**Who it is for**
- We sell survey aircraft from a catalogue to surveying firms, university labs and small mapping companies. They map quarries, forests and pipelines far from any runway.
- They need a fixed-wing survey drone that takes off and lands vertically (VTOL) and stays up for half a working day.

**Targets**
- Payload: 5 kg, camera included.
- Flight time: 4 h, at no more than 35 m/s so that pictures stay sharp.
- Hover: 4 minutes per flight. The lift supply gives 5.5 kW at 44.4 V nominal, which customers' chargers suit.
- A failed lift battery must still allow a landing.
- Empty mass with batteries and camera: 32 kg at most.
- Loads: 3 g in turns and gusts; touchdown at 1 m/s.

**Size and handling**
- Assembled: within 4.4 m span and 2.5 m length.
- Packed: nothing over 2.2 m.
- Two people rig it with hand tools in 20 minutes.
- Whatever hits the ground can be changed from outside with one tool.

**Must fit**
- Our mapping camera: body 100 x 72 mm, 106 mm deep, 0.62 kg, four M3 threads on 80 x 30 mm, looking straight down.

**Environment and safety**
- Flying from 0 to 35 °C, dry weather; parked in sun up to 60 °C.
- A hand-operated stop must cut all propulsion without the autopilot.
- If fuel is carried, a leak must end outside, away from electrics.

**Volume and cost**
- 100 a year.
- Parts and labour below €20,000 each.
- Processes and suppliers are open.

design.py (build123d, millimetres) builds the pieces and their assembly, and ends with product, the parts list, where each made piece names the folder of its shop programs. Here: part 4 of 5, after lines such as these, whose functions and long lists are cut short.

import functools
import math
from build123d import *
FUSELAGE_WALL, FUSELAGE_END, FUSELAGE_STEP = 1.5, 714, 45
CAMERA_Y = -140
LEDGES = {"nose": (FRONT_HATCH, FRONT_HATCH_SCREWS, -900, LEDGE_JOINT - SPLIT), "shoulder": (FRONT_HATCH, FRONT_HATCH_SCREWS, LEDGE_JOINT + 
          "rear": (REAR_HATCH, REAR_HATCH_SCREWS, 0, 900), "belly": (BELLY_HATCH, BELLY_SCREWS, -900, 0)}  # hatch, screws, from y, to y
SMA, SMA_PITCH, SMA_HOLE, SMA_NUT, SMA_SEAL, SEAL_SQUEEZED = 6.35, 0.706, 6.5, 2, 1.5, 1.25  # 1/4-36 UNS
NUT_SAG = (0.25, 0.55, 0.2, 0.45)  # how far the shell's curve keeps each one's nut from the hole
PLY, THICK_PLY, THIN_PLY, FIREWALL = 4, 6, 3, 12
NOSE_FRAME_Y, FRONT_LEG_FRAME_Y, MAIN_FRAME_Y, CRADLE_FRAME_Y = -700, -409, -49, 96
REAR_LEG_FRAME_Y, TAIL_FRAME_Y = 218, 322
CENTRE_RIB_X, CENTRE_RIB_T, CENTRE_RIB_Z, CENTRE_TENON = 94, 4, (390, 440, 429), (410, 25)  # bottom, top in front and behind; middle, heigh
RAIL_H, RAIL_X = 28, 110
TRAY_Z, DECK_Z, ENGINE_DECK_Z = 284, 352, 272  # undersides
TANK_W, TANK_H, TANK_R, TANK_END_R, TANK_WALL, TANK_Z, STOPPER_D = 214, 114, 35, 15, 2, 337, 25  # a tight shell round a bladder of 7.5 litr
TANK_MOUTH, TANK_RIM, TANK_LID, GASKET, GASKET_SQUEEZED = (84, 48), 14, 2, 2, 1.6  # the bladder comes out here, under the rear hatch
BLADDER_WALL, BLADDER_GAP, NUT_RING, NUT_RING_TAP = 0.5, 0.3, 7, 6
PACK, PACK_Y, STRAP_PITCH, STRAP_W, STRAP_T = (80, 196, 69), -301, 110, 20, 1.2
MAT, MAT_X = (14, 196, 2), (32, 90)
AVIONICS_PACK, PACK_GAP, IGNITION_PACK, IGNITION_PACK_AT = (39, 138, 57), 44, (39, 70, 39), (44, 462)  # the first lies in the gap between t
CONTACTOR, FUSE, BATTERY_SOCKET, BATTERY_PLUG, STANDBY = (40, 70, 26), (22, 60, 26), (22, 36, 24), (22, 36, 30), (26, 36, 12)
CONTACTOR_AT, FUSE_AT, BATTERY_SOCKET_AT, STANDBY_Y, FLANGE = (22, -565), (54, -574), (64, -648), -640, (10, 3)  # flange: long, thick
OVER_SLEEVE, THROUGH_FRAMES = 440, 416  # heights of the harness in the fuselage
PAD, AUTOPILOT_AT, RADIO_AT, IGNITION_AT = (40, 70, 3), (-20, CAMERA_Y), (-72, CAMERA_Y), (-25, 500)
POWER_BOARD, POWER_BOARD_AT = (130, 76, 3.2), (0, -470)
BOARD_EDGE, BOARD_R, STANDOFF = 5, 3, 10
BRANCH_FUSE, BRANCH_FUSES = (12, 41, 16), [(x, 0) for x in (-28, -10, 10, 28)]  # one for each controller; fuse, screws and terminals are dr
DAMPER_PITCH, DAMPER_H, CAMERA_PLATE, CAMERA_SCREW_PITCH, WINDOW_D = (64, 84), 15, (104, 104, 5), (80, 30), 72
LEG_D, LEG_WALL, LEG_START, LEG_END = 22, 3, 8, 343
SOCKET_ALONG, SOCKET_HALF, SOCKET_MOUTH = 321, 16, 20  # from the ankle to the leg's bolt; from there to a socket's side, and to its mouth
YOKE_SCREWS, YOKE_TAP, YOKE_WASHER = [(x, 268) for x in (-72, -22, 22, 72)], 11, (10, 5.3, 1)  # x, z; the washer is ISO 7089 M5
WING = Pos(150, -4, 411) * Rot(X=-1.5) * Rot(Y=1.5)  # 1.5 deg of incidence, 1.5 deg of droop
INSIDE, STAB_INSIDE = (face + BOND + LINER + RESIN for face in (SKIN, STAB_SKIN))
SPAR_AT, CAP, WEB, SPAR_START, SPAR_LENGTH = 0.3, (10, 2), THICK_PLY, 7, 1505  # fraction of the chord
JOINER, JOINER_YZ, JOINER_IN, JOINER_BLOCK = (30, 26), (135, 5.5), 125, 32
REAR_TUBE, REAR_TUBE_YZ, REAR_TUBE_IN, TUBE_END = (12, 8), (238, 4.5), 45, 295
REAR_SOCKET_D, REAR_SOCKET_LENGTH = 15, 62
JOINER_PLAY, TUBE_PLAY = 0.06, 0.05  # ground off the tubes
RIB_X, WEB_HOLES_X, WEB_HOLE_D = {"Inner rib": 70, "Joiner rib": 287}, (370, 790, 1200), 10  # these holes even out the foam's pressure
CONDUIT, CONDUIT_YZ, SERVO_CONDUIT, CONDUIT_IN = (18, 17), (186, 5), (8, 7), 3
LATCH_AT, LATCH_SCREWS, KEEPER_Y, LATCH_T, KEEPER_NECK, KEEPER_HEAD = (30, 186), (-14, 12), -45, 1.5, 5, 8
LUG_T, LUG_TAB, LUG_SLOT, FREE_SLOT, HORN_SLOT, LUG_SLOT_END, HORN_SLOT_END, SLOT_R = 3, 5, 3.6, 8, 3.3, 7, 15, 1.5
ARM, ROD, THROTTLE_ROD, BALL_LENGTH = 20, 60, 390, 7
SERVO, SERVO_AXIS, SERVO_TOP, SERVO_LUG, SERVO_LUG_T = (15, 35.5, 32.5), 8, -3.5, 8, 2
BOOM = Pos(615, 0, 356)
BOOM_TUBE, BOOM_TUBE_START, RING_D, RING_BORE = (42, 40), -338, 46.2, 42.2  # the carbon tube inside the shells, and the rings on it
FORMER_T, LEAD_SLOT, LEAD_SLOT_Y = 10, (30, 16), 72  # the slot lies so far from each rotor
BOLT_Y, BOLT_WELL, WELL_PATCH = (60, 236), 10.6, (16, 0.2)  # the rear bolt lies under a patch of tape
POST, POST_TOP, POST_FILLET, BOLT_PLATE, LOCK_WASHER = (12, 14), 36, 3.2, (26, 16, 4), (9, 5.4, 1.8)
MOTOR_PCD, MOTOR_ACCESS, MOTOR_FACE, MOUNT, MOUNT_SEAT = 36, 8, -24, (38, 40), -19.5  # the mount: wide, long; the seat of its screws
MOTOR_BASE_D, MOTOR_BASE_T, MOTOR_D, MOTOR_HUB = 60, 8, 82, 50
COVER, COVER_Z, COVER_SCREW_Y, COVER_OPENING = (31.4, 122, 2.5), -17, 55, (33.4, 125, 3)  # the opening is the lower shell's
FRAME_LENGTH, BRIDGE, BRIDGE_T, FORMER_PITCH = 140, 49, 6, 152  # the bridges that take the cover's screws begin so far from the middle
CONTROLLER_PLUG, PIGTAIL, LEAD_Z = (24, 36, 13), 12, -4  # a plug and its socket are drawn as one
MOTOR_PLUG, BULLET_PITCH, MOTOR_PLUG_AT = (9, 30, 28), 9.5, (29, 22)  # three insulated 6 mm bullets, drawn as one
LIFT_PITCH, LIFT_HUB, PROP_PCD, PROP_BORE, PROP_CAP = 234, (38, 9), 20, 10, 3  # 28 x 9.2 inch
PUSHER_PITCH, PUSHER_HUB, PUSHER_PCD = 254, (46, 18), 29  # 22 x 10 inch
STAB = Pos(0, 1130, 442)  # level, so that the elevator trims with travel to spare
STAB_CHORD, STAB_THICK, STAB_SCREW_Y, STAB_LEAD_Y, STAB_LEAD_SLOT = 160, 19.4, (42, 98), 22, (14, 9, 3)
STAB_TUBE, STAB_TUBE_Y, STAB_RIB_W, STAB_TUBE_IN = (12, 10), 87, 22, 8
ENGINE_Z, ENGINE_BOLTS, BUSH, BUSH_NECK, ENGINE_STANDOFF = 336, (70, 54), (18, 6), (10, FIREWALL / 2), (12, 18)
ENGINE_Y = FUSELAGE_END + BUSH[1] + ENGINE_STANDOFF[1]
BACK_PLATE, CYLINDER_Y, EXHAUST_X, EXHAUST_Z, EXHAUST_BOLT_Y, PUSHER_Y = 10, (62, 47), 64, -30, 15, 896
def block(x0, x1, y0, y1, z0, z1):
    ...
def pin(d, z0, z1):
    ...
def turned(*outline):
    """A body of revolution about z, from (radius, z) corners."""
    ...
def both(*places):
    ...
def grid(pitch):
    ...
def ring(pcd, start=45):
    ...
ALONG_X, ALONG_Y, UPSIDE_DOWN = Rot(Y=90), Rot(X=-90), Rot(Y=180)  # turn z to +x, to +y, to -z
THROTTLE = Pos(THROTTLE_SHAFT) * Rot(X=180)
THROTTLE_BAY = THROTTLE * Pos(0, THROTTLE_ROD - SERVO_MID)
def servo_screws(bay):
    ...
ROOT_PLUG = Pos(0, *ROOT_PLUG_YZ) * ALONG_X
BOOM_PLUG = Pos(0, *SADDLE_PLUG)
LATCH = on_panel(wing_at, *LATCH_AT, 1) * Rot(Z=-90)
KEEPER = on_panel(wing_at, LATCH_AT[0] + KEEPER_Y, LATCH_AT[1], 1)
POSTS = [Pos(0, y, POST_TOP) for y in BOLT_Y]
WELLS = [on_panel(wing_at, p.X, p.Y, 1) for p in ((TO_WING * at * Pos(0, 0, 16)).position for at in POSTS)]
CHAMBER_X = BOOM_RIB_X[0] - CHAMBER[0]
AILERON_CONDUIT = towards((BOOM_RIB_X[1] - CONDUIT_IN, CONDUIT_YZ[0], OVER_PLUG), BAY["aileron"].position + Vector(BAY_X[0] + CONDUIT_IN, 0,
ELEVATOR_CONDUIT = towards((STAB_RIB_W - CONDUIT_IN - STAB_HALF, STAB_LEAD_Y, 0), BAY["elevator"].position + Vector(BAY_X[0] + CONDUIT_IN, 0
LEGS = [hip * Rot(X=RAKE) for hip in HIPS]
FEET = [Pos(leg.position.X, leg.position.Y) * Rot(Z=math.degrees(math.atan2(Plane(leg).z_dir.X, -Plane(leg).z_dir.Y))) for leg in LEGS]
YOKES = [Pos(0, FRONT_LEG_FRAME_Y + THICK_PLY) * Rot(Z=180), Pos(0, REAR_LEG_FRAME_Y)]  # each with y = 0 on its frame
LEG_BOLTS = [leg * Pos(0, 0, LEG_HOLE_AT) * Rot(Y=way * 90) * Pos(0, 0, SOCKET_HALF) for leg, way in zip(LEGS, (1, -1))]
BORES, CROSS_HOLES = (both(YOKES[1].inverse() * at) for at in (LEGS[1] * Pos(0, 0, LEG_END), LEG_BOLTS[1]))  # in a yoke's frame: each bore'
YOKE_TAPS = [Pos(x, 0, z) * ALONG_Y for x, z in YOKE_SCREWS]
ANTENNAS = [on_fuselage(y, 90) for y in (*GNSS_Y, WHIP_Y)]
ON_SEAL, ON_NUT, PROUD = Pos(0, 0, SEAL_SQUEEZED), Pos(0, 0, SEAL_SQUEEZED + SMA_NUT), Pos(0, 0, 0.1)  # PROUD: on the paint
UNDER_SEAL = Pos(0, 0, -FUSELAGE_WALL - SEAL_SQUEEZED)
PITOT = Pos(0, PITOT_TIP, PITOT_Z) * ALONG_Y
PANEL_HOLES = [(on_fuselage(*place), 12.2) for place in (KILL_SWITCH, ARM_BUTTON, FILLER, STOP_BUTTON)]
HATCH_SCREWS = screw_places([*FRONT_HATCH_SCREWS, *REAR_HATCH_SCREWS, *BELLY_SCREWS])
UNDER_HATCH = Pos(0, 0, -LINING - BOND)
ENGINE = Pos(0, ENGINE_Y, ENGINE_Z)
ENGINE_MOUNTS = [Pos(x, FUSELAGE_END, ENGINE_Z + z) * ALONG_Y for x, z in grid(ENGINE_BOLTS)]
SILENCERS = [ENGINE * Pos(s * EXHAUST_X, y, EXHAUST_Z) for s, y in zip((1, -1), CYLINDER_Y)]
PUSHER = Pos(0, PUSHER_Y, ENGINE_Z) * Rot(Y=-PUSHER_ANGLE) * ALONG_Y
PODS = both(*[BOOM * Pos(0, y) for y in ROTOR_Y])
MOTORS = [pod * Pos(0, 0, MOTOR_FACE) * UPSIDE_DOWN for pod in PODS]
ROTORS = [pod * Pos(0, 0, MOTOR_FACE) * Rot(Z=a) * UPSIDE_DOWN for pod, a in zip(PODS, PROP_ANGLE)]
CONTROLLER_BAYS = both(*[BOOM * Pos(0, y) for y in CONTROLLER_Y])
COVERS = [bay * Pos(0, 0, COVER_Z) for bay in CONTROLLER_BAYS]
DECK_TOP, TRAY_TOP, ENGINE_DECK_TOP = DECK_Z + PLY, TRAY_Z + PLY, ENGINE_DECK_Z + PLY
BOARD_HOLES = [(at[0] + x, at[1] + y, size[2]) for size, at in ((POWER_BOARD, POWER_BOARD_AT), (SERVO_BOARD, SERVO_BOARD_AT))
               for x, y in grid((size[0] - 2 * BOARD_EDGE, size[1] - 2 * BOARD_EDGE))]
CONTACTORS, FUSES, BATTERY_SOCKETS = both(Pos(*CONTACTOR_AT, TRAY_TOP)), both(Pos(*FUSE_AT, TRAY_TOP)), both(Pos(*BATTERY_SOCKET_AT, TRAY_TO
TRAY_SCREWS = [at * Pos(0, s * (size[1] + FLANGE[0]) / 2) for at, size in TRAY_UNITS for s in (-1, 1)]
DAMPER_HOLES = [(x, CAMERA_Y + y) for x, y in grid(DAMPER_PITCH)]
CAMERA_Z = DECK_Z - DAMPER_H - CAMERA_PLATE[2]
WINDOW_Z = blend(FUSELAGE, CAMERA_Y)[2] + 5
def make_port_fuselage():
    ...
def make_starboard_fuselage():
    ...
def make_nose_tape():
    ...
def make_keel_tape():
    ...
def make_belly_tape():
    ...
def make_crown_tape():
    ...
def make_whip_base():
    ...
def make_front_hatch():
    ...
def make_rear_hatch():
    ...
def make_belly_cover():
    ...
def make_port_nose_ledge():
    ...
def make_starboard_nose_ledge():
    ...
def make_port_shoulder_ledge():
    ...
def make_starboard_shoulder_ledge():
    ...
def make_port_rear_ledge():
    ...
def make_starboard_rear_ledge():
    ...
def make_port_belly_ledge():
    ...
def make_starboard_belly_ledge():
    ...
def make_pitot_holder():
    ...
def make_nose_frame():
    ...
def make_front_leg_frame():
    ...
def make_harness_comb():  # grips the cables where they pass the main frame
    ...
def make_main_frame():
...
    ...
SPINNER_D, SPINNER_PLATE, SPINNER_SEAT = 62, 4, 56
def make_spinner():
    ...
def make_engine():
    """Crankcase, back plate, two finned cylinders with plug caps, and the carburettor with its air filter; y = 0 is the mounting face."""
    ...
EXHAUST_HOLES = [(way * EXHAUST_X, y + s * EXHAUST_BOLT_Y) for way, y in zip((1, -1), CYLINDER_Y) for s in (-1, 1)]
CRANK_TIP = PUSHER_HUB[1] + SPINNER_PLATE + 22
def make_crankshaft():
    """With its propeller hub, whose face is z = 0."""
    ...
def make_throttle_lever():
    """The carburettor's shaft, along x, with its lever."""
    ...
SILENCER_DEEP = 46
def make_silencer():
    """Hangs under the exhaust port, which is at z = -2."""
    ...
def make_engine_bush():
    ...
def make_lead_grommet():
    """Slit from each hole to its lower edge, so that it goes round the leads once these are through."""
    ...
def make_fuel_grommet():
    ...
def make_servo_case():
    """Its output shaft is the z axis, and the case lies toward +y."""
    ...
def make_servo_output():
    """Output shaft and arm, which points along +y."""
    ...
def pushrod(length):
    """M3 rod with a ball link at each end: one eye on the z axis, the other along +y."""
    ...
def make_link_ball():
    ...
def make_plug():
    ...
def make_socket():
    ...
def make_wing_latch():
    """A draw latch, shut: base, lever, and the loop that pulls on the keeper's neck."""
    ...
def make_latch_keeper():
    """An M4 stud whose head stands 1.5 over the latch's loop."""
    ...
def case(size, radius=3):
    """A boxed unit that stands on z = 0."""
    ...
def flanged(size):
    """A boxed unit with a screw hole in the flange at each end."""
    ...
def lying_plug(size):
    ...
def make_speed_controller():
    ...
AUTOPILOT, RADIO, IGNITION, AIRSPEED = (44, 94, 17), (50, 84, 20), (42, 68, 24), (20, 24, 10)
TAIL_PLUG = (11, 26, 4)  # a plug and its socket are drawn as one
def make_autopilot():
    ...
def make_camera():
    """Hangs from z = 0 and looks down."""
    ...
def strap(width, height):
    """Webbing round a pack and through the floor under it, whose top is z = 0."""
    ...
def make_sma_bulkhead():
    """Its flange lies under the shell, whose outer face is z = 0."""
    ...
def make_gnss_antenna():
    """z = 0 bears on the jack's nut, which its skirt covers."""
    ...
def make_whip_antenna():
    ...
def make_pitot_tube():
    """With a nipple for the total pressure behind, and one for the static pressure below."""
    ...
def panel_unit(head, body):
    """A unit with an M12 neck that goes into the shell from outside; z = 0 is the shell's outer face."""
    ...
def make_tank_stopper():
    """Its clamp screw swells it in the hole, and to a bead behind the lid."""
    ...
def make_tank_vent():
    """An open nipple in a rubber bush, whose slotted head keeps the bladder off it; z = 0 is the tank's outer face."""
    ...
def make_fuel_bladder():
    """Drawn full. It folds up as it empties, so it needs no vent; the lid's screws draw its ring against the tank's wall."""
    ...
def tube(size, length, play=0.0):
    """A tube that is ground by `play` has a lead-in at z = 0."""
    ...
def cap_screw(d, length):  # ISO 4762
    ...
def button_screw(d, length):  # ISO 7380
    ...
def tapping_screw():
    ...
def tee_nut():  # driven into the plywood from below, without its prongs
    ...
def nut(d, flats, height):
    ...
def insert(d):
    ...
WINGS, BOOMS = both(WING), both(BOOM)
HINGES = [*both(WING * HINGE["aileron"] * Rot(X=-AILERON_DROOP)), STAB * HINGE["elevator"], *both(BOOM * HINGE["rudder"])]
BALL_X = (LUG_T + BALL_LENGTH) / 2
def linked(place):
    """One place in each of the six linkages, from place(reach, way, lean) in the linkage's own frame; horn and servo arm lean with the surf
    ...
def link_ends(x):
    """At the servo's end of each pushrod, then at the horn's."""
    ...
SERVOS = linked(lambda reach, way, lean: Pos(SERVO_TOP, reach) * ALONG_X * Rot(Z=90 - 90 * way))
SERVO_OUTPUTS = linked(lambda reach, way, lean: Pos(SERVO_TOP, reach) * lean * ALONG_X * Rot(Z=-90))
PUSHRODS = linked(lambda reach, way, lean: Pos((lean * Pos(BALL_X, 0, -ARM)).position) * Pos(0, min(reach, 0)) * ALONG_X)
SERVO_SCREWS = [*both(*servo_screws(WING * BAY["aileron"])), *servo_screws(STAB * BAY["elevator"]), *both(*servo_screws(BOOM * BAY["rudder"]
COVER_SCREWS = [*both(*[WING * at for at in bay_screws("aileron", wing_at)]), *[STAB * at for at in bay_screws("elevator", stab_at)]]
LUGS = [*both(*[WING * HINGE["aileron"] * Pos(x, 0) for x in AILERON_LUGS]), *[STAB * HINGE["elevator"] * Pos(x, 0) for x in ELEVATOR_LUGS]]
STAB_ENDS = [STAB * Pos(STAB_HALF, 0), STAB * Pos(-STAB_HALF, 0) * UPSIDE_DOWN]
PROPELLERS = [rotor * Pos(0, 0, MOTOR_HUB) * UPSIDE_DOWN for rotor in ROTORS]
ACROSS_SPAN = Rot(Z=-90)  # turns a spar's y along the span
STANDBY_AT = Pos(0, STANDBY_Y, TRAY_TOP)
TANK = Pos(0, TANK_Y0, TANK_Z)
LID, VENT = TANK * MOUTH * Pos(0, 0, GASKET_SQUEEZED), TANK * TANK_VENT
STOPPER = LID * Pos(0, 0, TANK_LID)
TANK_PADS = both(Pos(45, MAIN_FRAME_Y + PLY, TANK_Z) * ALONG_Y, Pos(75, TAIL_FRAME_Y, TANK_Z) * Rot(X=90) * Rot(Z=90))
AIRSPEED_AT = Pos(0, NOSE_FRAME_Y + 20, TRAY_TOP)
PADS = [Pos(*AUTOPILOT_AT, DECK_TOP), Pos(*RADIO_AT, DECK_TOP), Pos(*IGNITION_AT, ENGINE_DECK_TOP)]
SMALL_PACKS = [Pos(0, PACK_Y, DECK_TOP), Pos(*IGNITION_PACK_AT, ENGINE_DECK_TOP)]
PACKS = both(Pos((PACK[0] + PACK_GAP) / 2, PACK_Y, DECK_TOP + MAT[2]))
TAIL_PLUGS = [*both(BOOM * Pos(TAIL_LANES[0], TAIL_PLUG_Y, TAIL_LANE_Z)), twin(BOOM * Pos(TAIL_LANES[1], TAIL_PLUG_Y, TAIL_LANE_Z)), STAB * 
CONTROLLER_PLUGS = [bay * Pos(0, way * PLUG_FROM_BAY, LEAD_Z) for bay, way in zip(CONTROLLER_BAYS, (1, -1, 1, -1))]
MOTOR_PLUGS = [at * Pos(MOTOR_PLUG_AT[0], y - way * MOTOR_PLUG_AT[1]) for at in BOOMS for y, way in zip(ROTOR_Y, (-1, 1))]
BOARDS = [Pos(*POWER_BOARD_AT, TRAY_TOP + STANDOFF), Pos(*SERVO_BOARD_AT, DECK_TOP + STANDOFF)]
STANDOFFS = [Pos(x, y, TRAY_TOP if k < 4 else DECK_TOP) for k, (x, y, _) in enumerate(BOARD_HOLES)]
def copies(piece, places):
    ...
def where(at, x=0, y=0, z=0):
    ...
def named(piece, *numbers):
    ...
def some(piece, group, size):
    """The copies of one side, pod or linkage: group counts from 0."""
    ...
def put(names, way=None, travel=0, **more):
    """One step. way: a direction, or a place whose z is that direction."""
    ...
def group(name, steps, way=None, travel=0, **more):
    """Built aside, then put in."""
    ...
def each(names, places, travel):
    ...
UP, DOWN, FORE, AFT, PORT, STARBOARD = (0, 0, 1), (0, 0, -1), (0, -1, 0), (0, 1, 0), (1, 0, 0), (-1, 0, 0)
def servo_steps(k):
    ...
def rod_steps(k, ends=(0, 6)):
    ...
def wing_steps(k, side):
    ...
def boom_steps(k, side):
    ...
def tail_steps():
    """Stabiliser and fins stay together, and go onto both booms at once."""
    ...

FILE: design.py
def fuselage_steps():
    def leg_frame(name, k, way):
        return group(f"{name} legs", [put(f"{name} leg frame"), put(f"Leg yoke-{k + 1}", tuple(-v for v in way), 50),
                                      *[put(some(piece, k, len(YOKE_SCREWS)), way, 30) for piece in ("Yoke washer", "Yoke screw")]], way, 400)

    def ledges(side, way):
        return [put(f"{side} {name} ledge", way, 200) for name in LEDGES]

    def standoffs(k):
        return [put(some("Board standoff", k, 4), UP, 20), put(some("Standoff screw", k, 4), DOWN, 20)]

    outboard, under_crown, by_rear_hatch = both(WING * ALONG_X), [(0, 0, 14), (0, -80, 0), (0, 0, 250)], [(0, 60, 0), (0, 0, 200)]
    firewall = [put("Firewall"), put([*some("Engine bush", 0, 4), "Fuel grommet"], AFT, 20), put(some("Engine bush", 1, 4), FORE, 20), put(some("Engine washer", 0, 4), FORE, 20),
                put(some("Engine bolt", 0, 4), FORE, 50), put(some("Engine standoff", 0, 4), AFT, 30)]
    skeleton = [
        put("Main frame"), put(["Harness comb", *named("Tank pad", 1, 3)], AFT, 20), put("Fuel tank", AFT, 30),
        *group("cradle", [put("Cradle frame"), put("Tank liner-1", AFT, 20)], AFT, 320), put("Leg brace", AFT, 240),
        *group("centre box", [put("Joiner sleeve"), *each(named("Centre rib", 1, 2), outboard, 80)], AFT, 280), *leg_frame("Rear", 1, AFT), put("Tank liner-2", AFT, 140), put("Tank vent", DOWN, 40),
        *group("tail frame", [put("Tail frame"), put(named("Tank pad", 2, 4), FORE, 20)], AFT, 40),
        *group("engine deck", [put("Engine deck"), *servo_steps(5), put(some("Throttle servo nut", 0, 2), DOWN, 20), *rod_steps(5, (0,))], AFT, 40), put("Engine frame", AFT, 260),
        *group("avionics deck", [put("Avionics deck"), put(some("Deck rail", 0, 2), DOWN, 20), *standoffs(1), put(some("Battery mat", 0, 4), UP, 20),
                                 put(some("Camera damper", 0, 4), DOWN, 20), put(some("Damper screw", 0, 4), UP, 30)], FORE, 40),
        *leg_frame("Front", 0, FORE), *group("tray", [put("Battery tray"), put(some("Tray nut", 0, len(TRAY_SCREWS)), DOWN, 20), *standoffs(0)], FORE, 40), put("Nose frame", FORE, 40),
        put("Firewall ring", AFT, 140), *group("firewall", firewall, AFT, 140)]
    port_half = [put("Port fuselage"), *ledges("Port", STARBOARD), *each(("Kill switch", "Arming button", "Fuel filler", "Stop button"), [at for at, _ in PANEL_HOLES], 60),
                 *each(named("Panel nut", 1, 2, 3, 4), [at * UPSIDE_DOWN for at, _ in PANEL_HOLES], 200)]
    return [
        put("Starboard fuselage"), *ledges("Starboard", PORT), *group("pitot", [put("Pitot holder"), put("Pitot tube", AFT, 100)], PORT, 320),
        *[step for k, at in enumerate(ANTENNAS) for step in group(f"jack {k + 1}", [put(f"Antenna bulkhead-{k + 1}"), put(f"Antenna seal-{k + 4}", at, 20)],
                                                                    path=[tuple(Plane(at).z_dir * -16), (200, 0, 0)])],
        *group("skeleton", skeleton, PORT, 340), put(TAPES, in_place="threaded"), *group("port half", port_half, PORT, 200),
        *each(("Port root fairing", "Starboard root fairing"), outboard, 100), *each(named("Root socket", 1, 2), outboard, 60), *each(named("Rear socket", 1, 2), outboard, 80),
        *each(named("Keeper insert", 1, 2), both(WING * KEEPER), 80), *each(named("Latch keeper", 1, 2), both(WING * KEEPER), 80),
        *each(some("Ledge insert", 0, len(HATCH_SCREWS)), HATCH_SCREWS, 140),
        *[step for k, leg in enumerate(both(*LEGS)) for step in group(f"leg {k + 1}", [
            put(f"Leg-{k + 1}"), put(f"Foot-{k + 1}", leg * UPSIDE_DOWN, 50), put(f"Sole-{k + 1}", DOWN, 20)], leg * UPSIDE_DOWN, 120)],
        *each(some("Leg bolt", 0, 4), both(*LEG_BOLTS), 130),
        put("Fuel bladder", in_place="opened"), put("Tank gasket", path=by_rear_hatch), *group("tank lid", [put("Tank lid"), put("Tank stopper", AFT, 40)], path=by_rear_hatch),
        put(some("Lid screw", 0, len(LID_SCREWS)), path=by_rear_hatch),
        put("Foam pad-3", UP, 260), put("Ignition module", UP, 260), put("Lead grommet", AFT, 60), put(["Engine", "Crankshaft", "Throttle lever"], AFT, 100),
        put(named("Engine screw", 1, 2), path=[(0, 17, 0), (0, 0, -60)]), put(named("Engine screw", 3, 4), path=[(0, 17, 0), (0, 0, 60)]), *rod_steps(5, (6,)),
        put(named("Silencer", 1, 2), DOWN, 120), put(some("Silencer bolt", 0, 4), DOWN, 160),
        *group("camera", [put("Camera plate"), put("Camera", DOWN, 30), put(some("Camera screw", 0, 4), UP, 20)], DOWN, 200), put(some("Plate screw", 0, 4), DOWN, 200),
        *group("belly cover", [put("Belly cover"), put("Camera window", UP, 30)], DOWN, 60),
        put(named("Foam pad", 1, 2), path=under_crown), put(["Autopilot", "Radio"], path=under_crown),
        put([*named("Contactor", 1, 2), "Standby regulator", "Airspeed sensor", *some("Main fuse", 0, 2)], UP, 260), *[put([f"Battery socket-{n}", f"Battery plug-{n}"], UP, 260) for n in (1, 2)],
        put(some("Tray screw", 0, len(TRAY_SCREWS)), UP, 260), *group("power board", [put("Power board"), put(some("Branch fuse", 0, 4), UP, 30)], UP, 260), put("Servo board", UP, 260), put(some("Board screw", 0, 8), UP, 260),
        put([*named("Lift battery", 1, 2), "Avionics battery", "Ignition battery"], UP, 260),
        put([*named("Battery strap", 1, 2), "Avionics strap", "Ignition strap"], in_place="wound"),
        *each(some("Antenna seal", 0, 3), ANTENNAS, 120), *each(some("Antenna nut", 0, 3), ANTENNAS, 120), put("Whip base", ANTENNAS[2], 120),
        *each([*named("Satellite antenna", 1, 2), "Whip antenna"], ANTENNAS, 120)]


def assembly_order():
    steps = fuselage_steps()
    for k, side in enumerate(SIDES):
        latch = both(WING * LATCH)[k]
        over_keeper = [tuple(Plane(latch).y_dir * -1.7), tuple(Plane(latch).z_dir * 80)]
        steps += [*group(f"{side} wing", wing_steps(k, side), both(WING * ALONG_X)[k], 300), put(f"Wing latch-{k + 1}", path=over_keeper), put(some("Latch screw", k, 2), latch, 80),
                  *group(f"{side} boom", boom_steps(k, side), DOWN, 120)]
    steps += [put(some("Boom washer", 0, 4), UP, 80), put(some("Boom bolt", 0, 4), UP, 80), put(some("Well patch", 0, 2), UP, 80),
              *group("tail", tail_steps(), AFT, 100), put(some("Fin screw", 0, 4), DOWN, 120),
              put(LIFT_PROPELLERS, DOWN, 40), put(some("Propeller cap", 0, 4), DOWN, 40), put(some("Propeller screw", 0, 16), DOWN, 50),
              put("Pusher propeller", AFT, 70), put("Spinner plate", AFT, 50), put(some("Pusher screw", 0, 4), AFT, 70), put("Spinner", AFT, 50), put("Spinner screw", AFT, 80),
              put(["Front hatch", "Rear hatch"], UP, 200), *each(some("Hatch screw", 0, len(HATCH_SCREWS)), HATCH_SCREWS, 140)]
    return steps


SIDES, CORES, TAPES = ("Port", "Starboard"), ("inner", "outer", "trailing"), ("Nose tape", "Keel tape", "Belly tape", "Crown tape")
LIFT_PROPELLERS = ["Clockwise propeller-1", "Anticlockwise propeller-1", "Anticlockwise propeller-2", "Clockwise propeller-2"]
ROTOR_NAMES = ["port front rotor", "port rear rotor", "starboard front rotor", "starboard rear rotor"]
CONTROLS = [("port aileron", 20), ("starboard aileron", 20), ("elevator", 25), ("port rudder", 25), ("starboard rudder", 25), ("throttle", 37.5)]  # with half of the range


def bonds():
    """Pairs that are glued, pressed or tied."""
    # Glue is epoxy, on faces that were masked from paint and varnish and then sanded. Foam bonds to what it is poured against.
    # Pads, mats, liners of sponge, soles, the comb, the regulator and the airspeed sensor are stuck with tape or contact cement
    halves = ["Port fuselage-1", "Starboard fuselage-1"]
    frames = [f"{name} frame-1" for name in ("Nose", "Front leg", "Main", "Cradle", "Rear leg", "Tail", "Engine")]
    under_screws = [f"{side} {name} ledge-1" for name, (_, screws, y0, y1) in LEDGES.items() for y, _ in screws if y0 < y < y1 for side in SIDES]
    glued = [halves, *[(half, piece) for half in halves for piece in (*frames, "Firewall ring-1", "Pitot holder-1", "Whip base-1", *[f"{tape}-1" for tape in TAPES])],
             ("Pitot tube-1", "Pitot holder-1"), ("Firewall-1", "Firewall ring-1"),
             *[(f"{side} {name} ledge-1", f"{side} fuselage-1") for name in LEDGES for side in SIDES],
             *[(f"{floor}-1", frames[k]) for floor, ends in (("Battery tray", (0, 1)), ("Avionics deck", (1, 2)), ("Engine deck", (5, 6))) for k in ends],
             *zip(named("Leg yoke", 1, 2), (frames[1], frames[4])), *[("Leg brace-1", piece) for piece in (*frames[3:5], "Leg yoke-2")],
             *[(piece, "Battery tray-1") for piece in ("Standby regulator-1", "Airspeed sensor-1")],
             *[(piece, "Avionics deck-1") for piece in (*some("Deck rail", 0, 2), *some("Battery mat", 0, 4))], ("Harness comb-1", frames[2]),
             *zip(some("Tank pad", 0, 4), [frames[2], frames[5]] * 2), *zip(some("Tank liner", 0, 2), frames[3:5]),
             ("Fuel grommet-1", "Firewall-1"), ("Camera window-1", "Belly cover-1"),
             *[(f"Foam pad-{k + 1}", f"{piece}-1") for k, pair in enumerate((("Autopilot", "Avionics deck"), ("Radio", "Avionics deck"), ("Ignition module", "Engine deck"))) for piece in pair],
             *[(f"{a}-{n}", f"{b}-{n}") for n in range(1, 5) for a, b in (("Foot", "Leg"), ("Foot", "Sole"))]]
    pressed = [("Tank stopper-1", "Tank lid-1"), ("Tank vent-1", "Fuel tank-1"), ("Lead grommet-1", "Firewall-1"), *zip(some("Ledge insert", 0, len(HATCH_SCREWS)), under_screws),
               *[(c, "Battery tray-1") for c in some("Tray nut", 0, len(TRAY_SCREWS))], *[(c, "Power board-1") for c in some("Branch fuse", 0, 4)]]
    for k, side in enumerate(SIDES):
        n = k + 1
        upper, lower, cloth, fairing = [f"{side} {piece}-1" for piece in ("upper skin", "lower skin", "wing liner", "root fairing")]
        inner, outer, trailing = [f"{side} {name} core-1" for name in CORES]
        blocks = [f"{side} {piece}-1" for piece in ("root block", "joiner block", "nose block", "boom rib")]
        bay = f"{side} servo frame-1"
        inside = [*[f"{piece}-{n}" for piece in ("Rear spar", "Root rib", *RIB_X)], *some("Spar cap", k, 2), *blocks, bay, inner, outer, f"{side} latch block-1", f"{side} wing tip-1"]
        shells, rings = [f"Upper boom shell-{n}", f"Lower boom shell-{n}"], [*some("Boom former", k, 4), f"Tail collar-{n}"]
        glued += [*[(fairing, piece) for piece in (halves[k], "Joiner sleeve-1", f"Root socket-{n}", f"Rear socket-{n}")],
                  *[(f"Centre rib-{n}", piece) for piece in (*frames[3:5], "Joiner sleeve-1", f"Rear socket-{n}")],
                  (upper, lower), *[(skin, piece) for skin in (upper, lower) for piece in (cloth, trailing)], *[(cloth, piece) for piece in inside],
                  *[(piece, f"Main spar-{n}") for piece in (*some("Spar cap", k, 2), *blocks, inner, outer)],
                  *[(f"Joiner tube-{n}", piece) for piece in (*[f"{rib}-{n}" for rib in ("Root rib", *RIB_X)], *blocks[:2], inner)],
                  *[(f"Rear tube-{n}", f"{rib}-{n}") for rib in ("Root rib", "Inner rib")], *[(f"Wing conduit-{n}", piece) for piece in (f"Inner rib-{n}", blocks[3])],
                  *[(f"Aileron conduit-{n}", piece) for piece in (blocks[3], bay)], *zip(some("Bolt plate", k, 2), blocks[2:]), (f"Well patch-{n}", upper),
                  (f"Wing plug-{2 * n - 1}", f"Root rib-{n}"), (f"Wing plug-{2 * n}", blocks[3]),
                  *[(lug, f"Rear spar-{n}") for lug in some("Hinge lug", k, 3)], shells, *[(shell, piece) for shell in shells for piece in rings],
                  *[(f"Boom tube-{n}", piece) for piece in (rings[-1], *some("Boom doubler", k, 2), *some("Saddle post", k, 2), *some("Motor mount", k, 2))],
                  *[(f"Boom doubler-{m + 1}", piece) for m in (2 * k, 2 * k + 1) for piece in (*some("Boom former", m, 2), f"Controller frame-{m + 1}")],
                  *[(shells[1], piece) for piece in some("Controller frame", k, 2)],
                  *[(f"{side} saddle-1", piece) for piece in (shells[0], f"Saddle socket-{n}", *some("Saddle post", k, 2))], (f"{side} fin-1", f"Fin root-{n}")]
        pressed += [(f"Keeper insert-{n}", fairing), *[(c, f"{side} latch block-1") for c in some("Latch insert", k, 2)], *[(c, f"Fin root-{n}") for c in some("Fin insert", k, 2)],
                    *[(c, f"Stabiliser rib-{n}") for c in some("Stabiliser insert", k, 2)], *[(c, f"Controller frame-{m + 1}") for m in (2 * k, 2 * k + 1) for c in some("Cover insert", m, 2)]]
    skins, ribs = ["Upper stabiliser skin-1", "Lower stabiliser skin-1"], named("Stabiliser rib", 1, 2)
    glued += [skins, *[("Stabiliser liner-1", piece) for piece in (*skins, *ribs, "Stabiliser spar-1", "Stabiliser core-1", "Elevator servo frame-1")],
              *[("Stabiliser tube-1", piece) for piece in (*ribs, "Stabiliser core-1")], *[("Elevator conduit-1", piece) for piece in ("Stabiliser core-1", "Elevator servo frame-1")],
              *[(lug, "Stabiliser spar-1") for lug in named("Hinge lug", 7, 8, 9, 10)],
              *[(surface, piece) for k, (surface, wire) in enumerate(SURFACES) for piece in (wire, f"Control horn-{k + 1}")]]
    tied = [*[(strap, pack) for strap in named("Battery strap", 1, 2) for pack in named("Lift battery", 1, 2)],
            *[(f"{name} strap-1", f"{name} battery-1") for name in ("Avionics", "Ignition")]]
    glued += [*[(strap, "Avionics deck-1") for strap in (*named("Battery strap", 1, 2), "Avionics strap-1")], ("Ignition strap-1", "Engine deck-1")]
    return [[*pair, kind] for pairs, kind in ((glued, "glue"), (pressed, "press"), (tied, "tie")) for pair in pairs]


SURFACES = [(f"{name}-{n}", f"{name} wire-{n}") for name, n in (("Aileron", 1), ("Aileron", 2), ("Elevator", 1), ("Rudder", 1), ("Rudder", 2))]


def mechanism():
    """Bodies, joints, loops and drives."""
    def hinge(name, on, at, **more):
        return {"name": name, "type": "hinge", "on": on, "moves": name, "at": tuple(at.position), "axis": tuple(Plane(at).z_dir), **more}

    bodies, joints, loops, drives = {"airframe": ["Starboard fuselage-1"]}, [], [], []
    for k, name in enumerate(ROTOR_NAMES):
        bodies[name] = [f"Motor rotor-{k + 1}", LIFT_PROPELLERS[k], f"Propeller cap-{k + 1}", *some("Propeller screw", k, 4)]
        joints.append(hinge(name, "airframe", PODS[k] * Pos(0, 0, MOTOR_FACE - 20)))
        drives.append({"joint": name, "by": [f"Motor stator-{k + 1}", f"Motor rotor-{k + 1}"], "rated": 3.5, "peak": 6, "speed": 5400 * 6, "brake": False})
    bodies["pusher"] = ["Crankshaft-1", "Pusher propeller-1", "Spinner plate-1", "Spinner-1", "Spinner screw-1", *some("Pusher screw", 0, 4)]
    joints.append(hinge("pusher", "airframe", PUSHER * Pos(0, 0, -40)))
    drives.append({"joint": "pusher", "by": ["Engine-1", "Crankshaft-1"], "rated": 5, "peak": 5.8, "speed": 8500 * 6, "brake": False})
    axes, ends = linked(lambda reach, way, lean: ALONG_X), link_ends(BALL_X)
    for k, (name, swing) in enumerate(CONTROLS):
        fixings = [[f"{piece}-{k + 1 + end}" for piece in ("Link ball", "Link screw", "Link nut")] for end in (0, 6)]
        bodies[name] = [*([*SURFACES[k], f"Control horn-{k + 1}"] if k < 5 else ["Throttle lever-1"]), *fixings[1]]
        bodies[f"{name} arm"] = [f"Servo arm-{k + 1}", *fixings[0]]
        bodies[f"{name} rod"] = [f"Pushrod-{k + 1}" if k < 5 else "Throttle rod-1"]
        joints += [hinge(name, "airframe", axes[k], range=[-swing, swing]), hinge(f"{name} arm", "airframe", SERVOS[k]), hinge(f"{name} rod", f"{name} arm", ends[k])]
        loops.append({"between": [f"{name} rod", name], "at": tuple(ends[k + 6].position), "axis": tuple(Plane(ends[k + 6]).z_dir)})
        drives.append({"joint": name, "by": [f"Servo-{k + 1}", f"Servo arm-{k + 1}"], "rated": 1.2, "peak": 2.4, "speed": 400, "brake": False})
    return {"bodies": bodies, "joints": joints, "loops": loops, "drives": drives}


def spin(turns):
    """Diagonal rotors turn the same way."""
    return {name: way * 360 * turns for name, way in zip(ROTOR_NAMES, (-1, 1, 1, -1))}


def made(material, finish, *names, **more):
    return {name: {"folder": name.lower().replace(" ", "_"), "material": material, "finish": finish, **more} for name in names}


def handed(*names):
    return [f"{side} {name}" for name in names for side in SIDES]


def bought(what, *names, **more):
    return {name: {"bought": what, **more} for name in names}


def thread(at, d, deep, male=False, pitch=None):
    """A thread that runs from a place along its -z."""
    return {"male": male, "d": d, "pitch": pitch or {3: 0.5, 4: 0.7, 5: 0.8}[d], "from": tuple(at.position), "to": tuple(where(at, 0, 0, -deep))}


if __name__ == "__main__":
    assembly = Compound(children=[
        make_port_fuselage(),  # Port fuselage-1
        make_starboard_fuselage(),  # Starboard fuselage-1
        make_nose_tape(),  # Nose tape-1
        make_keel_tape(),  # Keel tape-1
        make_belly_tape(),  # Belly tape-1
        make_crown_tape(),  # Crown tape-1
        make_front_hatch(),  # Front hatch-1
        make_rear_hatch(),  # Rear hatch-1
        make_belly_cover(),  # Belly cover-1
        Pos(0, CAMERA_Y, WINDOW_Z) * pin(WINDOW_D, 0, 2),  # Camera window-1
        make_port_nose_ledge(),  # Port nose ledge-1
        make_starboard_nose_ledge(),  # Starboard nose ledge-1
        make_port_shoulder_ledge(),  # Port shoulder ledge-1
        make_starboard_shoulder_ledge(),  # Starboard shoulder ledge-1
        make_port_rear_ledge(),  # Port rear ledge-1
        make_starboard_rear_ledge(),  # Starboard rear ledge-1
        make_port_belly_ledge(),  # Port belly ledge-1
        make_starboard_belly_ledge(),  # Starboard belly ledge-1
        *copies(insert(3), [at * UNDER_HATCH for at in HATCH_SCREWS]),  # Ledge insert
        *copies(button_screw(3, 8), HATCH_SCREWS),  # Hatch screw
        Pos(0, NOSE_FRAME_Y) * make_nose_frame(),  # Nose frame-1
        Pos(0, FRONT_LEG_FRAME_Y) * make_front_leg_frame(),  # Front leg frame-1
        Pos(0, MAIN_FRAME_Y) * make_main_frame(),  # Main frame-1
        Pos(0, MAIN_FRAME_Y + PLY, OVER_SLEEVE) * make_harness_comb(),  # Harness comb-1
        Pos(0, CRADLE_FRAME_Y) * make_cradle_frame(),  # Cradle frame-1
        Pos(0, REAR_LEG_FRAME_Y) * make_rear_leg_frame(),  # Rear leg frame-1
        Pos(0, TAIL_FRAME_Y) * make_tail_frame(),  # Tail frame-1
        make_engine_frame(),  # Engine frame-1
        Pos(0, FIREWALL_Y) * make_firewall(),  # Firewall-1
        make_firewall_ring(),  # Firewall ring-1
        *copies(make_centre_rib(), both(Pos(CENTRE_RIB_X, 0))),  # Centre rib
        Pos(0, 0, TRAY_Z) * make_battery_tray(),  # Battery tray-1
        Pos(0, 0, DECK_Z) * make_avionics_deck(),  # Avionics deck-1
        *copies(make_deck_rail(), both(Pos(RAIL_X, 0, DECK_Z))),  # Deck rail
        *copies(make_battery_mat(), both(*[Pos(x, PACK_Y, DECK_TOP) for x in MAT_X])),  # Battery mat
        Pos(0, 0, ENGINE_DECK_Z) * make_engine_deck(),  # Engine deck-1
        TANK * make_fuel_tank(),  # Fuel tank-1
        TANK * make_fuel_bladder(),  # Fuel bladder-1
        LID * Pos(0, 0, -(GASKET + GASKET_SQUEEZED) / 2) * make_tank_gasket(),  # Tank gasket-1
        LID * make_tank_lid(),  # Tank lid-1
        *copies(button_screw(4, 10), [STOPPER * Pos(*p) for p in LID_SCREWS]),  # Lid screw
        STOPPER * make_tank_stopper(),  # Tank stopper-1

        VENT * make_tank_vent(),  # Tank vent-1
        *copies(make_tank_liner(), [Pos(0, y, TANK_Z) for y in (CRADLE_FRAME_Y, REAR_LEG_FRAME_Y)]),  # Tank liner
        *copies(make_tank_pad(), TANK_PADS),  # Tank pad
        Pos(sleeve_path()[0]) * make_joiner_sleeve(),  # Joiner sleeve-1
        *copies(make_rear_socket(), both(WING * Pos(-REAR_SOCKET_LENGTH - 0.5, *REAR_TUBE_YZ) * ALONG_X)),  # Rear socket
        WINGS[0] * make_port_root_fairing(),  # Port root fairing-1
        WINGS[1] * make_starboard_root_fairing(),  # Starboard root fairing-1
        *copies(make_socket(), both(WING * ROOT_PLUG)),  # Root socket
        *copies(insert(4), both(WING * KEEPER * Pos(0, 0, -0.1))),  # Keeper insert
        *copies(make_latch_keeper(), both(WING * KEEPER)),  # Latch keeper

        *copies(make_leg_yoke(), YOKES),  # Leg yoke
        make_leg_brace(),  # Leg brace-1
        *copies(cap_screw(5, 16), [yoke * at * Pos(0, 0, THICK_PLY + YOKE_WASHER[2]) for yoke in YOKES for at in YOKE_TAPS]),  # Yoke screw
        *copies(tube(YOKE_WASHER[:2], YOKE_WASHER[2]), [yoke * at * Pos(0, 0, THICK_PLY) for yoke in YOKES for at in YOKE_TAPS]),  # Yoke washer
        *copies(make_leg(), both(*LEGS)),  # Leg
        *copies(button_screw(5, 35), both(*LEG_BOLTS)),  # Leg bolt
        *copies(make_foot(), both(*FEET)),  # Foot
        *copies(make_sole(), both(*FEET)),  # Sole

        *copies(case(PACK, 5), PACKS),  # Lift battery
        *copies(strap(PACKS_W, MAT[2] + PACK[2]), [Pos(0, PACK_Y + s * STRAP_PITCH / 2, DECK_TOP) for s in (-1, 1)]),  # Battery strap
        SMALL_PACKS[0] * case(AVIONICS_PACK),  # Avionics battery-1
        SMALL_PACKS[1] * case(IGNITION_PACK),  # Ignition battery-1
        SMALL_PACKS[0] * strap(AVIONICS_PACK[0], AVIONICS_PACK[2]),  # Avionics strap-1
        SMALL_PACKS[1] * strap(IGNITION_PACK[0], IGNITION_PACK[2]),  # Ignition strap-1
        *copies(make_foam_pad(), PADS),  # Foam pad
        PADS[0] * Pos(0, 0, PAD[2]) * make_autopilot(),  # Autopilot-1
        PADS[1] * Pos(0, 0, PAD[2]) * case(RADIO),  # Radio-1
        PADS[2] * Pos(0, 0, PAD[2]) * case(IGNITION),  # Ignition module-1
        AIRSPEED_AT * case(AIRSPEED),  # Airspeed sensor-1
        STANDBY_AT * case(STANDBY),  # Standby regulator-1
        *copies(flanged(CONTACTOR), CONTACTORS),  # Contactor
        *copies(flanged(FUSE), FUSES),  # Main fuse
        *copies(flanged(BATTERY_SOCKET), BATTERY_SOCKETS),  # Battery socket
        *copies(case(BATTERY_PLUG), [at * Pos(0, 0, BATTERY_SOCKET[2]) for at in BATTERY_SOCKETS]),  # Battery plug
        *copies(tee_nut(), [at * Pos(0, 0, -PLY) for at in TRAY_SCREWS]),  # Tray nut
        *copies(button_screw(3, 8), [at * Pos(0, 0, FLANGE[1]) for at in TRAY_SCREWS]),  # Tray screw
        *copies(lying_plug(TAIL_PLUG), TAIL_PLUGS),  # Tail plug
        BOARDS[0] * make_power_board(),  # Power board-1
        *copies(make_branch_fuse(), [BOARDS[0] * Pos(x, y, POWER_BOARD[2]) for x, y in BRANCH_FUSES]),  # Branch fuse
        BOARDS[1] * make_servo_board(),  # Servo board-1
        *copies(nut(3, 5.5, STANDOFF), STANDOFFS),  # Board standoff
        *copies(button_screw(3, 8), [at * Pos(0, 0, -PLY) * UPSIDE_DOWN for at in STANDOFFS]),  # Standoff screw
        *copies(button_screw(3, 6), [at * Pos(0, 0, STANDOFF + t) for at, (_, _, t) in zip(STANDOFFS, BOARD_HOLES)]),  # Board screw
        *copies(turned((1.5, 0), (6, 0), (6, 2), (4.5, DAMPER_H / 2), (6, DAMPER_H - 2), (6, DAMPER_H), (1.5, DAMPER_H)), [Pos(x, y, DECK_Z - DAMPER_H) for x, y in DAMPER_HOLES]),  # Camera damper
        *copies(button_screw(3, 8), [Pos(x, y, DECK_TOP) for x, y in DAMPER_HOLES]),  # Damper screw
        *copies(button_screw(3, 10), [Pos(x, y, CAMERA_Z) * UPSIDE_DOWN for x, y in DAMPER_HOLES]),  # Plate screw
        Pos(0, CAMERA_Y, CAMERA_Z) * make_camera_plate(),  # Camera plate-1
        Pos(0, CAMERA_Y, CAMERA_Z) * make_camera(),  # Camera-1
        *copies(button_screw(3, 10), [Pos(x, CAMERA_Y + y, DECK_Z - DAMPER_H) for x, y in grid(CAMERA_SCREW_PITCH)]),  # Camera screw
        *copies(make_sma_bulkhead(), ANTENNAS),  # Antenna bulkhead
        *copies(tube((11, SMA), SMA_SEAL), [*ANTENNAS, *[at * UNDER_SEAL for at in ANTENNAS]]),  # Antenna seal
        *copies(nut(SMA, 10, SMA_NUT), [at * ON_SEAL for at in ANTENNAS]),  # Antenna nut
        *copies(make_gnss_antenna(), [at * ON_NUT for at in ANTENNAS[:2]]),  # Satellite antenna
        ANTENNAS[2] * ON_NUT * make_whip_antenna(),  # Whip antenna-1
        ANTENNAS[2] * make_whip_base(),  # Whip base-1
        PITOT * make_pitot_tube(),  # Pitot tube-1
        make_pitot_holder(),  # Pitot holder-1
        PANEL_HOLES[0][0] * PROUD * panel_unit([(2, 2), (2.2, 13), (0, 14)], 22),  # Kill switch-1
        PANEL_HOLES[1][0] * PROUD * panel_unit([(5, 1.5), (5, 3.5), (0, 4)], 22),  # Arming button-1
        PANEL_HOLES[2][0] * PROUD * panel_unit([(6, 1.5), (6, 5), (0, 5)], 18),  # Fuel filler-1
        PANEL_HOLES[3][0] * PROUD * panel_unit([(4, 1.5), (4, 5), (9, 5), (9, 8), (6, 10), (0, 10.5)], 22),  # Stop button-1
        *copies(nut(12, 15, 2.5), [at * Pos(0, 0, -FUSELAGE_WALL - 2.5 - sag) for (at, _), sag in zip(PANEL_HOLES, NUT_SAG)]),  # Panel nut

        *copies(make_engine_bush(), [*ENGINE_MOUNTS, *[at * Pos(0, 0, -FIREWALL) * UPSIDE_DOWN for at in ENGINE_MOUNTS]]),  # Engine bush
        *copies(make_engine_standoff(), [at * Pos(0, 0, BUSH[1]) for at in ENGINE_MOUNTS]),  # Engine standoff
        *copies(tube((15, 5.3), 1.2), [at * Pos(0, 0, -FIREWALL - BUSH[1]) * UPSIDE_DOWN for at in ENGINE_MOUNTS]),  # Engine washer
        *copies(cap_screw(5, 35), [at * Pos(0, 0, -FIREWALL - BUSH[1] - 1.2) * UPSIDE_DOWN for at in ENGINE_MOUNTS]),  # Engine bolt
        *copies(cap_screw(5, 16), [at * Pos(0, 0, ENGINE_Y - FUSELAGE_END + BACK_PLATE) for at in ENGINE_MOUNTS]),  # Engine screw
        Pos(SPARK_HOLE[0], FUSELAGE_END, SPARK_HOLE[1]) * ALONG_Y * make_lead_grommet(),  # Lead grommet-1
        Pos(FUEL_HOLE[0], FUSELAGE_END, FUEL_HOLE[1]) * ALONG_Y * make_fuel_grommet(),  # Fuel grommet-1
        ENGINE * make_engine(),  # Engine-1
        PUSHER * make_crankshaft(),  # Crankshaft-1
        THROTTLE * make_throttle_lever(),  # Throttle lever-1
        *copies(make_silencer(), SILENCERS),  # Silencer
        *copies(cap_screw(5, 55), [at * Pos(0, s * EXHAUST_BOLT_Y, -SILENCER_DEEP) * UPSIDE_DOWN for at in SILENCERS for s in (-1, 1)]),  # Silencer bolt
        PUSHER * UPSIDE_DOWN * make_pusher_propeller(),  # Pusher propeller-1
        PUSHER * Pos(0, 0, PUSHER_HUB[1]) * clamp_plate(SPINNER_D, SPINNER_PLATE, PUSHER_PCD, 4),  # Spinner plate-1
        *copies(cap_screw(4, 30), [PUSHER * at * Pos(0, 0, PUSHER_HUB[1] + SPINNER_PLATE) for at in ring(PUSHER_PCD)]),  # Pusher screw
        PUSHER * Pos(0, 0, PUSHER_HUB[1] + SPINNER_PLATE) * make_spinner(),  # Spinner-1
        PUSHER * Pos(0, 0, PUSHER_HUB[1] + SPINNER_PLATE + SPINNER_SEAT) * button_screw(5, 45),  # Spinner screw-1

        WINGS[0] * make_port_upper_skin(),  # Port upper skin-1
        WINGS[0] * make_port_lower_skin(),  # Port lower skin-1
        WINGS[1] * make_starboard_upper_skin(),  # Starboard upper skin-1
        WINGS[1] * make_starboard_lower_skin(),  # Starboard lower skin-1
        WINGS[0] * make_port_wing_liner(),  # Port wing liner-1
        WINGS[1] * make_starboard_wing_liner(),  # Starboard wing liner-1
        WINGS[0] * port_inner_core(),  # Port inner core-1
        WINGS[1] * mirror(port_inner_core(), Plane.YZ),  # Starboard inner core-1
        WINGS[0] * port_outer_core(),  # Port outer core-1
        WINGS[1] * mirror(port_outer_core(), Plane.YZ),  # Starboard outer core-1
        WINGS[0] * port_trailing_core(),  # Port trailing core-1
        WINGS[1] * mirror(port_trailing_core(), Plane.YZ),  # Starboard trailing core-1
        WINGS[0] * make_port_wing_tip(),  # Port wing tip-1
        WINGS[1] * make_starboard_wing_tip(),  # Starboard wing tip-1
        *copies(make_main_spar(), both(WING * MAIN_SPAR)),  # Main spar
        *copies(block(-CAP[0] / 2, CAP[0] / 2, 0, SPAR_LENGTH, -CAP[1] / 2, CAP[1] / 2), both(*[WING * at for at in CAPS])),  # Spar cap
        *copies(make_rear_spar(), both(WING * Pos(0, WING_REAR_SPAR_Y + THIN_PLY / 2) * ACROSS_SPAN)),  # Rear spar
        *copies(make_root_rib(), both(WING * Pos(THICK_PLY / 2, 0))),  # Root rib
        *copies(make_inner_rib(), both(WING * Pos(RIB_X["Inner rib"], 0))),  # Inner rib
        *copies(make_joiner_rib(), both(WING * Pos(RIB_X["Joiner rib"], 0))),  # Joiner rib
        *copies(tube(CONDUIT, CHAMBER_X + CONDUIT_IN - RIB_X["Inner rib"] + PLY), both(WING * Pos(RIB_X["Inner rib"] - PLY, *CONDUIT_YZ) * ALONG_X)),  # Wing conduit
        *copies(tube(SERVO_CONDUIT, AILERON_CONDUIT[1]), both(WING * AILERON_CONDUIT[0])),  # Aileron conduit
        *copies(tube(JOINER, JOINER_IN + TUBE_END, JOINER_PLAY), both(WING * Pos(-JOINER_IN, *JOINER_YZ) * ALONG_X)),  # Joiner tube
        *copies(tube(REAR_TUBE, REAR_TUBE_IN + RIB_X["Inner rib"] + PLY, TUBE_PLAY), both(WING * Pos(-REAR_TUBE_IN, *REAR_TUBE_YZ) * ALONG_X)),  # Rear tube
        WINGS[0] * make_port_root_block(),  # Port root block-1
        WINGS[1] * make_starboard_root_block(),  # Starboard root block-1
        WINGS[0] * make_port_joiner_block(),  # Port joiner block-1
        WINGS[1] * make_starboard_joiner_block(),  # Starboard joiner block-1
        WINGS[0] * make_port_nose_block(),  # Port nose block-1
        WINGS[1] * make_starboard_nose_block(),  # Starboard nose block-1
        WINGS[0] * make_port_boom_rib(),  # Port boom rib-1
        WINGS[1] * make_starboard_boom_rib(),  # Starboard boom rib-1
        *copies(make_bolt_plate(), both(*[BOOM * at for at in POSTS])),  # Bolt plate
        *copies(pin(WELL_PATCH[0], 0, WELL_PATCH[1]), both(WING * WELLS[1] * PROUD)),  # Well patch
        WINGS[0] * make_port_latch_block(),  # Port latch block-1
        WINGS[1] * make_starboard_latch_block(),  # Starboard latch block-1
        *copies(insert(3), both(*[WING * LATCH * Pos(0, y, -INSIDE - 0.1) for y in LATCH_SCREWS])),  # Latch insert
        *copies(make_wing_latch(), both(WING * LATCH)),  # Wing latch
        *copies(button_screw(3, 8), both(*[WING * LATCH * Pos(0, y, LATCH_T) for y in LATCH_SCREWS])),  # Latch screw
        *copies(make_plug(), both(WING * ROOT_PLUG, BOOM * BOOM_PLUG)),  # Wing plug
        WINGS[0] * make_port_servo_frame(),  # Port servo frame-1
        WINGS[1] * make_starboard_servo_frame(),  # Starboard servo frame-1
        WINGS[0] * make_port_servo_cover(),  # Port servo cover-1
        WINGS[1] * make_starboard_servo_cover(),  # Starboard servo cover-1

        *copies(make_upper_boom_shell(), BOOMS),  # Upper boom shell
        *copies(make_lower_boom_shell(), BOOMS),  # Lower boom shell
        BOOMS[0] * make_port_saddle(),  # Port saddle-1
        BOOMS[1] * make_starboard_saddle(),  # Starboard saddle-1
        *copies(boom_tube(), BOOMS),  # Boom tube
        *copies(make_saddle_post(), both(*[BOOM * Pos(0, y) for y in BOLT_Y])),  # Saddle post
        *copies(make_socket(), both(BOOM * BOOM_PLUG)),  # Saddle socket
        *copies(tube(LOCK_WASHER[:2], LOCK_WASHER[2]), both(*[BOOM * at * Pos(0, 0, BOLT_PLATE[2]) for at in POSTS])),  # Boom washer
        *copies(cap_screw(5, 16), both(*[BOOM * at * Pos(0, 0, BOLT_PLATE[2] + LOCK_WASHER[2]) for at in POSTS])),  # Boom bolt
        *copies(boom_doubler(), CONTROLLER_BAYS),  # Boom doubler
        *copies(make_boom_former(), [bay * Pos(0, (s * FORMER_PITCH - FORMER_T) / 2) * ALONG_Y for bay in CONTROLLER_BAYS for s in (-1, 1)]),  # Boom former
        *copies(make_controller_frame(), CONTROLLER_BAYS),  # Controller frame
        *copies(insert(3), [cover * at for cover in COVERS for at in COVER_HOLES]),  # Cover insert
        *copies(make_controller_cover(), COVERS),  # Controller cover
        *copies(make_speed_controller(), COVERS),  # Speed controller
        *copies(lying_plug(CONTROLLER_PLUG), CONTROLLER_PLUGS),  # Controller plug
        *copies(button_screw(3, 8), [cover * at * Pos(0, 0, COVER[2]) for holes in (ESC_SCREWS, COVER_HOLES) for cover in COVERS for at in holes]),  # Controller screw
        *copies(make_tail_collar(), BOOMS),  # Tail collar
        *copies(make_motor_mount(), PODS),  # Motor mount
        *copies(cap_screw(4, 12), [pod * at * Pos(0, 0, MOUNT_SEAT) for pod in PODS for at in ring(MOTOR_PCD)]),  # Motor screw
        *copies(lying_plug(MOTOR_PLUG), MOTOR_PLUGS),  # Motor plug
        *copies(make_motor_stator(), MOTORS),  # Motor stator
        *copies(make_motor_rotor(), ROTORS),  # Motor rotor
        *copies(make_clockwise_propeller(), PROPELLERS[::3]),  # Clockwise propeller
        *copies(make_anticlockwise_propeller(), PROPELLERS[1:3]),  # Anticlockwise propeller
        *copies(clamp_plate(30, PROP_CAP, PROP_PCD, 3), [rotor * Pos(0, 0, MOTOR_HUB + LIFT_HUB[1]) for rotor in ROTORS]),  # Propeller cap
        *copies(cap_screw(3, 20), [rotor * at * Pos(0, 0, MOTOR_HUB + LIFT_HUB[1] + PROP_CAP) for rotor in ROTORS for at in ring(PROP_PCD)]),  # Propeller screw

        *copies(make_fin_root(), BOOMS),  # Fin root
        BOOMS[0] * make_port_fin(),  # Port fin-1
        BOOMS[1] * make_starboard_fin(),  # Starboard fin-1
        *copies(insert(4), both(*[BOOM * at * FIN_INSERT for at in FIN_SCREWS])),  # Fin insert
        *copies(button_screw(4, 10), both(*[BOOM * at for at in FIN_SCREWS])),  # Fin screw
        STAB * make_upper_stabiliser_skin(),  # Upper stabiliser skin-1
        STAB * make_lower_stabiliser_skin(),  # Lower stabiliser skin-1
        STAB * make_stabiliser_liner(),  # Stabiliser liner-1
        STAB * stabiliser_core(),  # Stabiliser core-1
        STAB * ELEVATOR_CONDUIT[0] * tube(SERVO_CONDUIT, ELEVATOR_CONDUIT[1]),  # Elevator conduit-1
        STAB * Pos(0, STAB_REAR_SPAR_Y + THIN_PLY / 2) * ACROSS_SPAN * make_stabiliser_spar(),  # Stabiliser spar-1
        STAB * Pos(0, STAB_TUBE_Y) * ALONG_X * Pos(0, 0, -590) * tube(STAB_TUBE, 1180),  # Stabiliser tube-1
        *copies(make_stabiliser_rib(), STAB_ENDS),  # Stabiliser rib
        *copies(insert(4), [end * Pos(0, y) * ALONG_X for end in STAB_ENDS for y in STAB_SCREW_Y]),  # Stabiliser insert
        *copies(button_screw(4, 25), both(*[BOOM * STAB_ON_FIN * Pos(STAB_SCREW_SEAT, y) * ALONG_X for y in STAB_SCREW_Y])),  # Stabiliser screw
        STAB * make_elevator_servo_frame(),  # Elevator servo frame-1
        STAB * make_elevator_servo_cover(),  # Elevator servo cover-1

        *copies(make_aileron(), both(HINGES[0] * ALONG_X)),  # Aileron
        HINGES[2] * ALONG_X * make_elevator(),  # Elevator-1
        *copies(make_rudder(), both(HINGES[3] * ALONG_X)),  # Rudder
        *copies(make_aileron_wire(), both(HINGES[0] * ALONG_X)),  # Aileron wire
        HINGES[2] * ALONG_X * make_elevator_wire(),  # Elevator wire-1
        *copies(make_rudder_wire(), both(HINGES[3] * ALONG_X)),  # Rudder wire
        *copies(make_hinge_lug(), LUGS),  # Hinge lug
        *copies(make_control_horn(), HINGES),  # Control horn
        *copies(make_servo_case(), SERVOS),  # Servo
        *copies(make_servo_output(), SERVO_OUTPUTS),  # Servo arm
        *copies(tapping_screw(), SERVO_SCREWS),  # Servo screw
        *copies(tapping_screw(), COVER_SCREWS),  # Cover screw
        *copies(cap_screw(2, 8), servo_screws(THROTTLE_BAY)),  # Throttle servo screw
        *copies(nut(2, 4, 1.6), [at * Pos(0, 0, -SERVO_LUG_T - PLY - 1.6) for at in servo_screws(THROTTLE_BAY)]),  # Throttle servo nut
        *copies(pushrod(ROD), PUSHRODS[:5]),  # Pushrod
        PUSHRODS[5] * pushrod(THROTTLE_ROD),  # Throttle rod-1
        *copies(make_link_ball(), link_ends(BALL_X)),  # Link ball
        *copies(cap_screw(3, 16), link_ends(LUG_T / 2 + BALL_LENGTH)),  # Link screw
        *copies(nut(3, 5.5, 4), link_ends(-LUG_T / 2 - 4)),  # Link nut
    ])

    WHITE, CARBON, DARK, BLACK_METAL = "#e6ebee paint", "#1d1f21 plastic", "black plastic", "black paint"
    LIFT_MOTOR = "brushless outrunner motor 82 x 36, 150 rpm/V, 44.4 V 100 A peak, with two ball bearings"
    PACK_PLUG, FOAM = "anti-spark battery plug and flanged socket, 200 A, 350 A for 30 s", "two-part rigid polyurethane foam, 35 kg/m3"
    PETROL_ENGINE = "two-stroke boxer petrol motor 60 cc 5 kW, with carburettor, air filter and Hall sensor"
    DIGITAL_SERVO = "digital servo 15 mm, 8.4 V 3 A, 2.4 N m, steel gears, with arm"
    BALL_LINKS = "M3 pushrod with ball links, cut to length"
    product = {
        "name": "VTOL fixed-wing survey drone",
        "yearly": 100,
        "pieces": {
            **made("PET", WHITE, *handed("fuselage"), "Front hatch", "Rear hatch"),
            **made("PC", WHITE, *handed("upper skin", "lower skin"), "Upper boom shell", "Lower boom shell", "Upper stabiliser skin", "Lower stabiliser skin", "Aileron", "Elevator"),
            **made("fabric", CARBON, *handed("wing liner"), "Stabiliser liner"),
            **made("PA12", WHITE, *handed("root fairing", "wing tip", "saddle", "fin", "servo cover"), "Fin root", "Belly cover", "Elevator servo cover", "Rudder", "Control horn", "Foot", "Whip base"),
            **made("PA12", DARK, *handed("root block", "joiner block", "nose block", "boom rib", "latch block", "servo frame", *(f"{name} ledge" for name in LEDGES)),
                   "Pitot holder", "Engine frame", "Firewall ring", "Boom former", "Controller frame", "Tail collar", "Stabiliser rib", "Elevator servo frame", "Hinge lug"),
            **made("plywood", "plywood", "Nose frame", "Front leg frame", "Main frame", "Cradle frame", "Rear leg frame", "Tail frame", "Firewall", "Battery tray",
                   "Avionics deck", "Deck rail", "Engine deck", "Camera plate", "Leg brace", "Main spar", "Rear spar", "Root rib", *RIB_X, "Stabiliser spar"),
            **made("aluminium 6061-T6", "aluminium", "Centre rib", "Joiner sleeve", "Rear socket", "Bolt plate", "Motor mount", "Tank lid"),
            **made("aluminium 6063-T6", "aluminium", "Controller cover"),
            **made("aluminium 6061-T6", "aluminium", "Saddle post", threads=[thread(Pos(0, 0, POST_TOP), 5, POST_TOP - RING_BORE / 2)]),
            **made("stainless steel 304", "stainless steel", "Engine standoff", threads=[thread(Pos(0, 0, ENGINE_STANDOFF[1]), 5, ENGINE_STANDOFF[1])]),

            **made("aluminium 6061-T6", "aluminium", "Leg yoke",
                   threads=[*(thread(at, 5, YOKE_TAP) for at in YOKE_TAPS), *(thread(at * Pos(0, 0, -SOCKET_HALF - LEG_D / 2), 5, BOLT_TAP) for at in CROSS_HOLES)]),
            **made("aluminium 7075-T6", WHITE, "Leg"),
            **made("stainless steel 304", "stainless steel", "Aileron wire", "Elevator wire", "Rudder wire"),
            **made("rubber EPDM", "grey rubber", "Sole"),
            **made("rubber EPDM", "black rubber", "Battery mat", "Harness comb"),
            **made("rubber NBR", "black rubber", "Tank gasket"),
            **made("foam", "black foam", "Foam pad", "Tank pad"),
            **made("HDPE", "white plastic", "Fuel tank"),
            **made("FR4", "green plastic", "Power board", "Servo board"),

            **bought(LIFT_MOTOR, "Motor stator", finish=BLACK_METAL, grams=390, threads=[thread(at * UPSIDE_DOWN, 4, MOTOR_BASE_T) for at in ring(MOTOR_PCD)]),
            **bought(LIFT_MOTOR, "Motor rotor", finish=BLACK_METAL, grams=240, threads=[thread(Pos(0, 0, MOTOR_HUB) * at, 3, 11) for at in ring(PROP_PCD)]),
            **bought("speed controller 12S 100 A, with current limit", "Speed controller", finish=BLACK_METAL, grams=110, threads=[thread(at, 3, 7) for at in ESC_SCREWS]),
            **bought("carbon propeller 28 x 9.2 CW", "Clockwise propeller", finish=CARBON, grams=90),
            **bought("carbon propeller 28 x 9.2 CCW", "Anticlockwise propeller", finish=CARBON, grams=90),
            **bought("propeller cap plate 30 x 3", "Propeller cap", finish=BLACK_METAL, material="aluminium 6061-T6", grams=5),
            **bought(PETROL_ENGINE, "Engine", finish="aluminium", grams=1200, threads=[thread(Pos(x, y, EXHAUST_Z - 2) * UPSIDE_DOWN, 5, 12) for x, y in EXHAUST_HOLES]),
            **bought(PETROL_ENGINE, "Crankshaft", finish="steel", grams=360, threads=[*(thread(at, 4, 10) for at in ring(PUSHER_PCD)), thread(Pos(0, 0, CRANK_TIP), 5, 16)]),
            **bought(PETROL_ENGINE, "Throttle lever", finish="steel", grams=5),
            **bought("silencer for a 30 cc cylinder", "Silencer", finish="aluminium", grams=95),
            **bought("rubber mounting bush 18 x 6, sleeved", "Engine bush", finish="black rubber", material="rubber FKM", grams=3),
            **bought("split cable grommet 36 x 24, for three leads", "Lead grommet", finish="black rubber", material="rubber FKM", grams=16),
            **bought("hose grommet 12 x 5", "Fuel grommet", finish="black rubber", material="rubber FKM", grams=2),
            **bought("large washer ISO 7093 M5", "Engine washer", finish="steel", grams=1.5),
            **bought("carbon pusher propeller 22 x 10", "Pusher propeller", finish=CARBON, grams=130),
            **bought("spinner back plate 62 x 4", "Spinner plate", finish="chrome", grams=30),
            **bought("polished aluminium spinner 62", "Spinner", finish="chrome", grams=55),
            **bought("twin ignition module 7.4 V 1 A, with optical cut input and speed output", "Ignition module", finish="aluminium", grams=190),
            **bought("expanding petrol tank stopper 25, with clamp screw, weighted pickup, and two barbed pipes with hose clips", "Tank stopper", finish="black rubber", material="rubber NBR", grams=30),
            **bought("drain nipple in a bush for a 12 hole, barbed, with hose clip", "Tank vent", finish="black rubber", material="rubber NBR", grams=4),
            **bought("collapsible petrol bladder 7.5 l for unmanned aircraft, with an oval nut ring 8 x M4", "Fuel bladder", finish="black rubber", material="rubber NBR", grams=190,
                     threads=[thread(MOUTH * Pos(*p, -TANK_WALL), 4, NUT_RING_TAP) for p in LID_SCREWS]),
            **bought("self-adhesive NBR sponge strip 6 x 4", "Tank liner", finish="black foam", material="foam", grams=3),
            **bought("self-sealing fuel filler, M12", "Fuel filler", finish="aluminium", grams=12, threads=[thread(Pos(), 12, 10, True, 0.75)]),
            **bought("sealed toggle switch 12 V 6 A, M12", "Kill switch", finish=DARK, grams=14, threads=[thread(Pos(), 12, 10, True, 0.75)]),
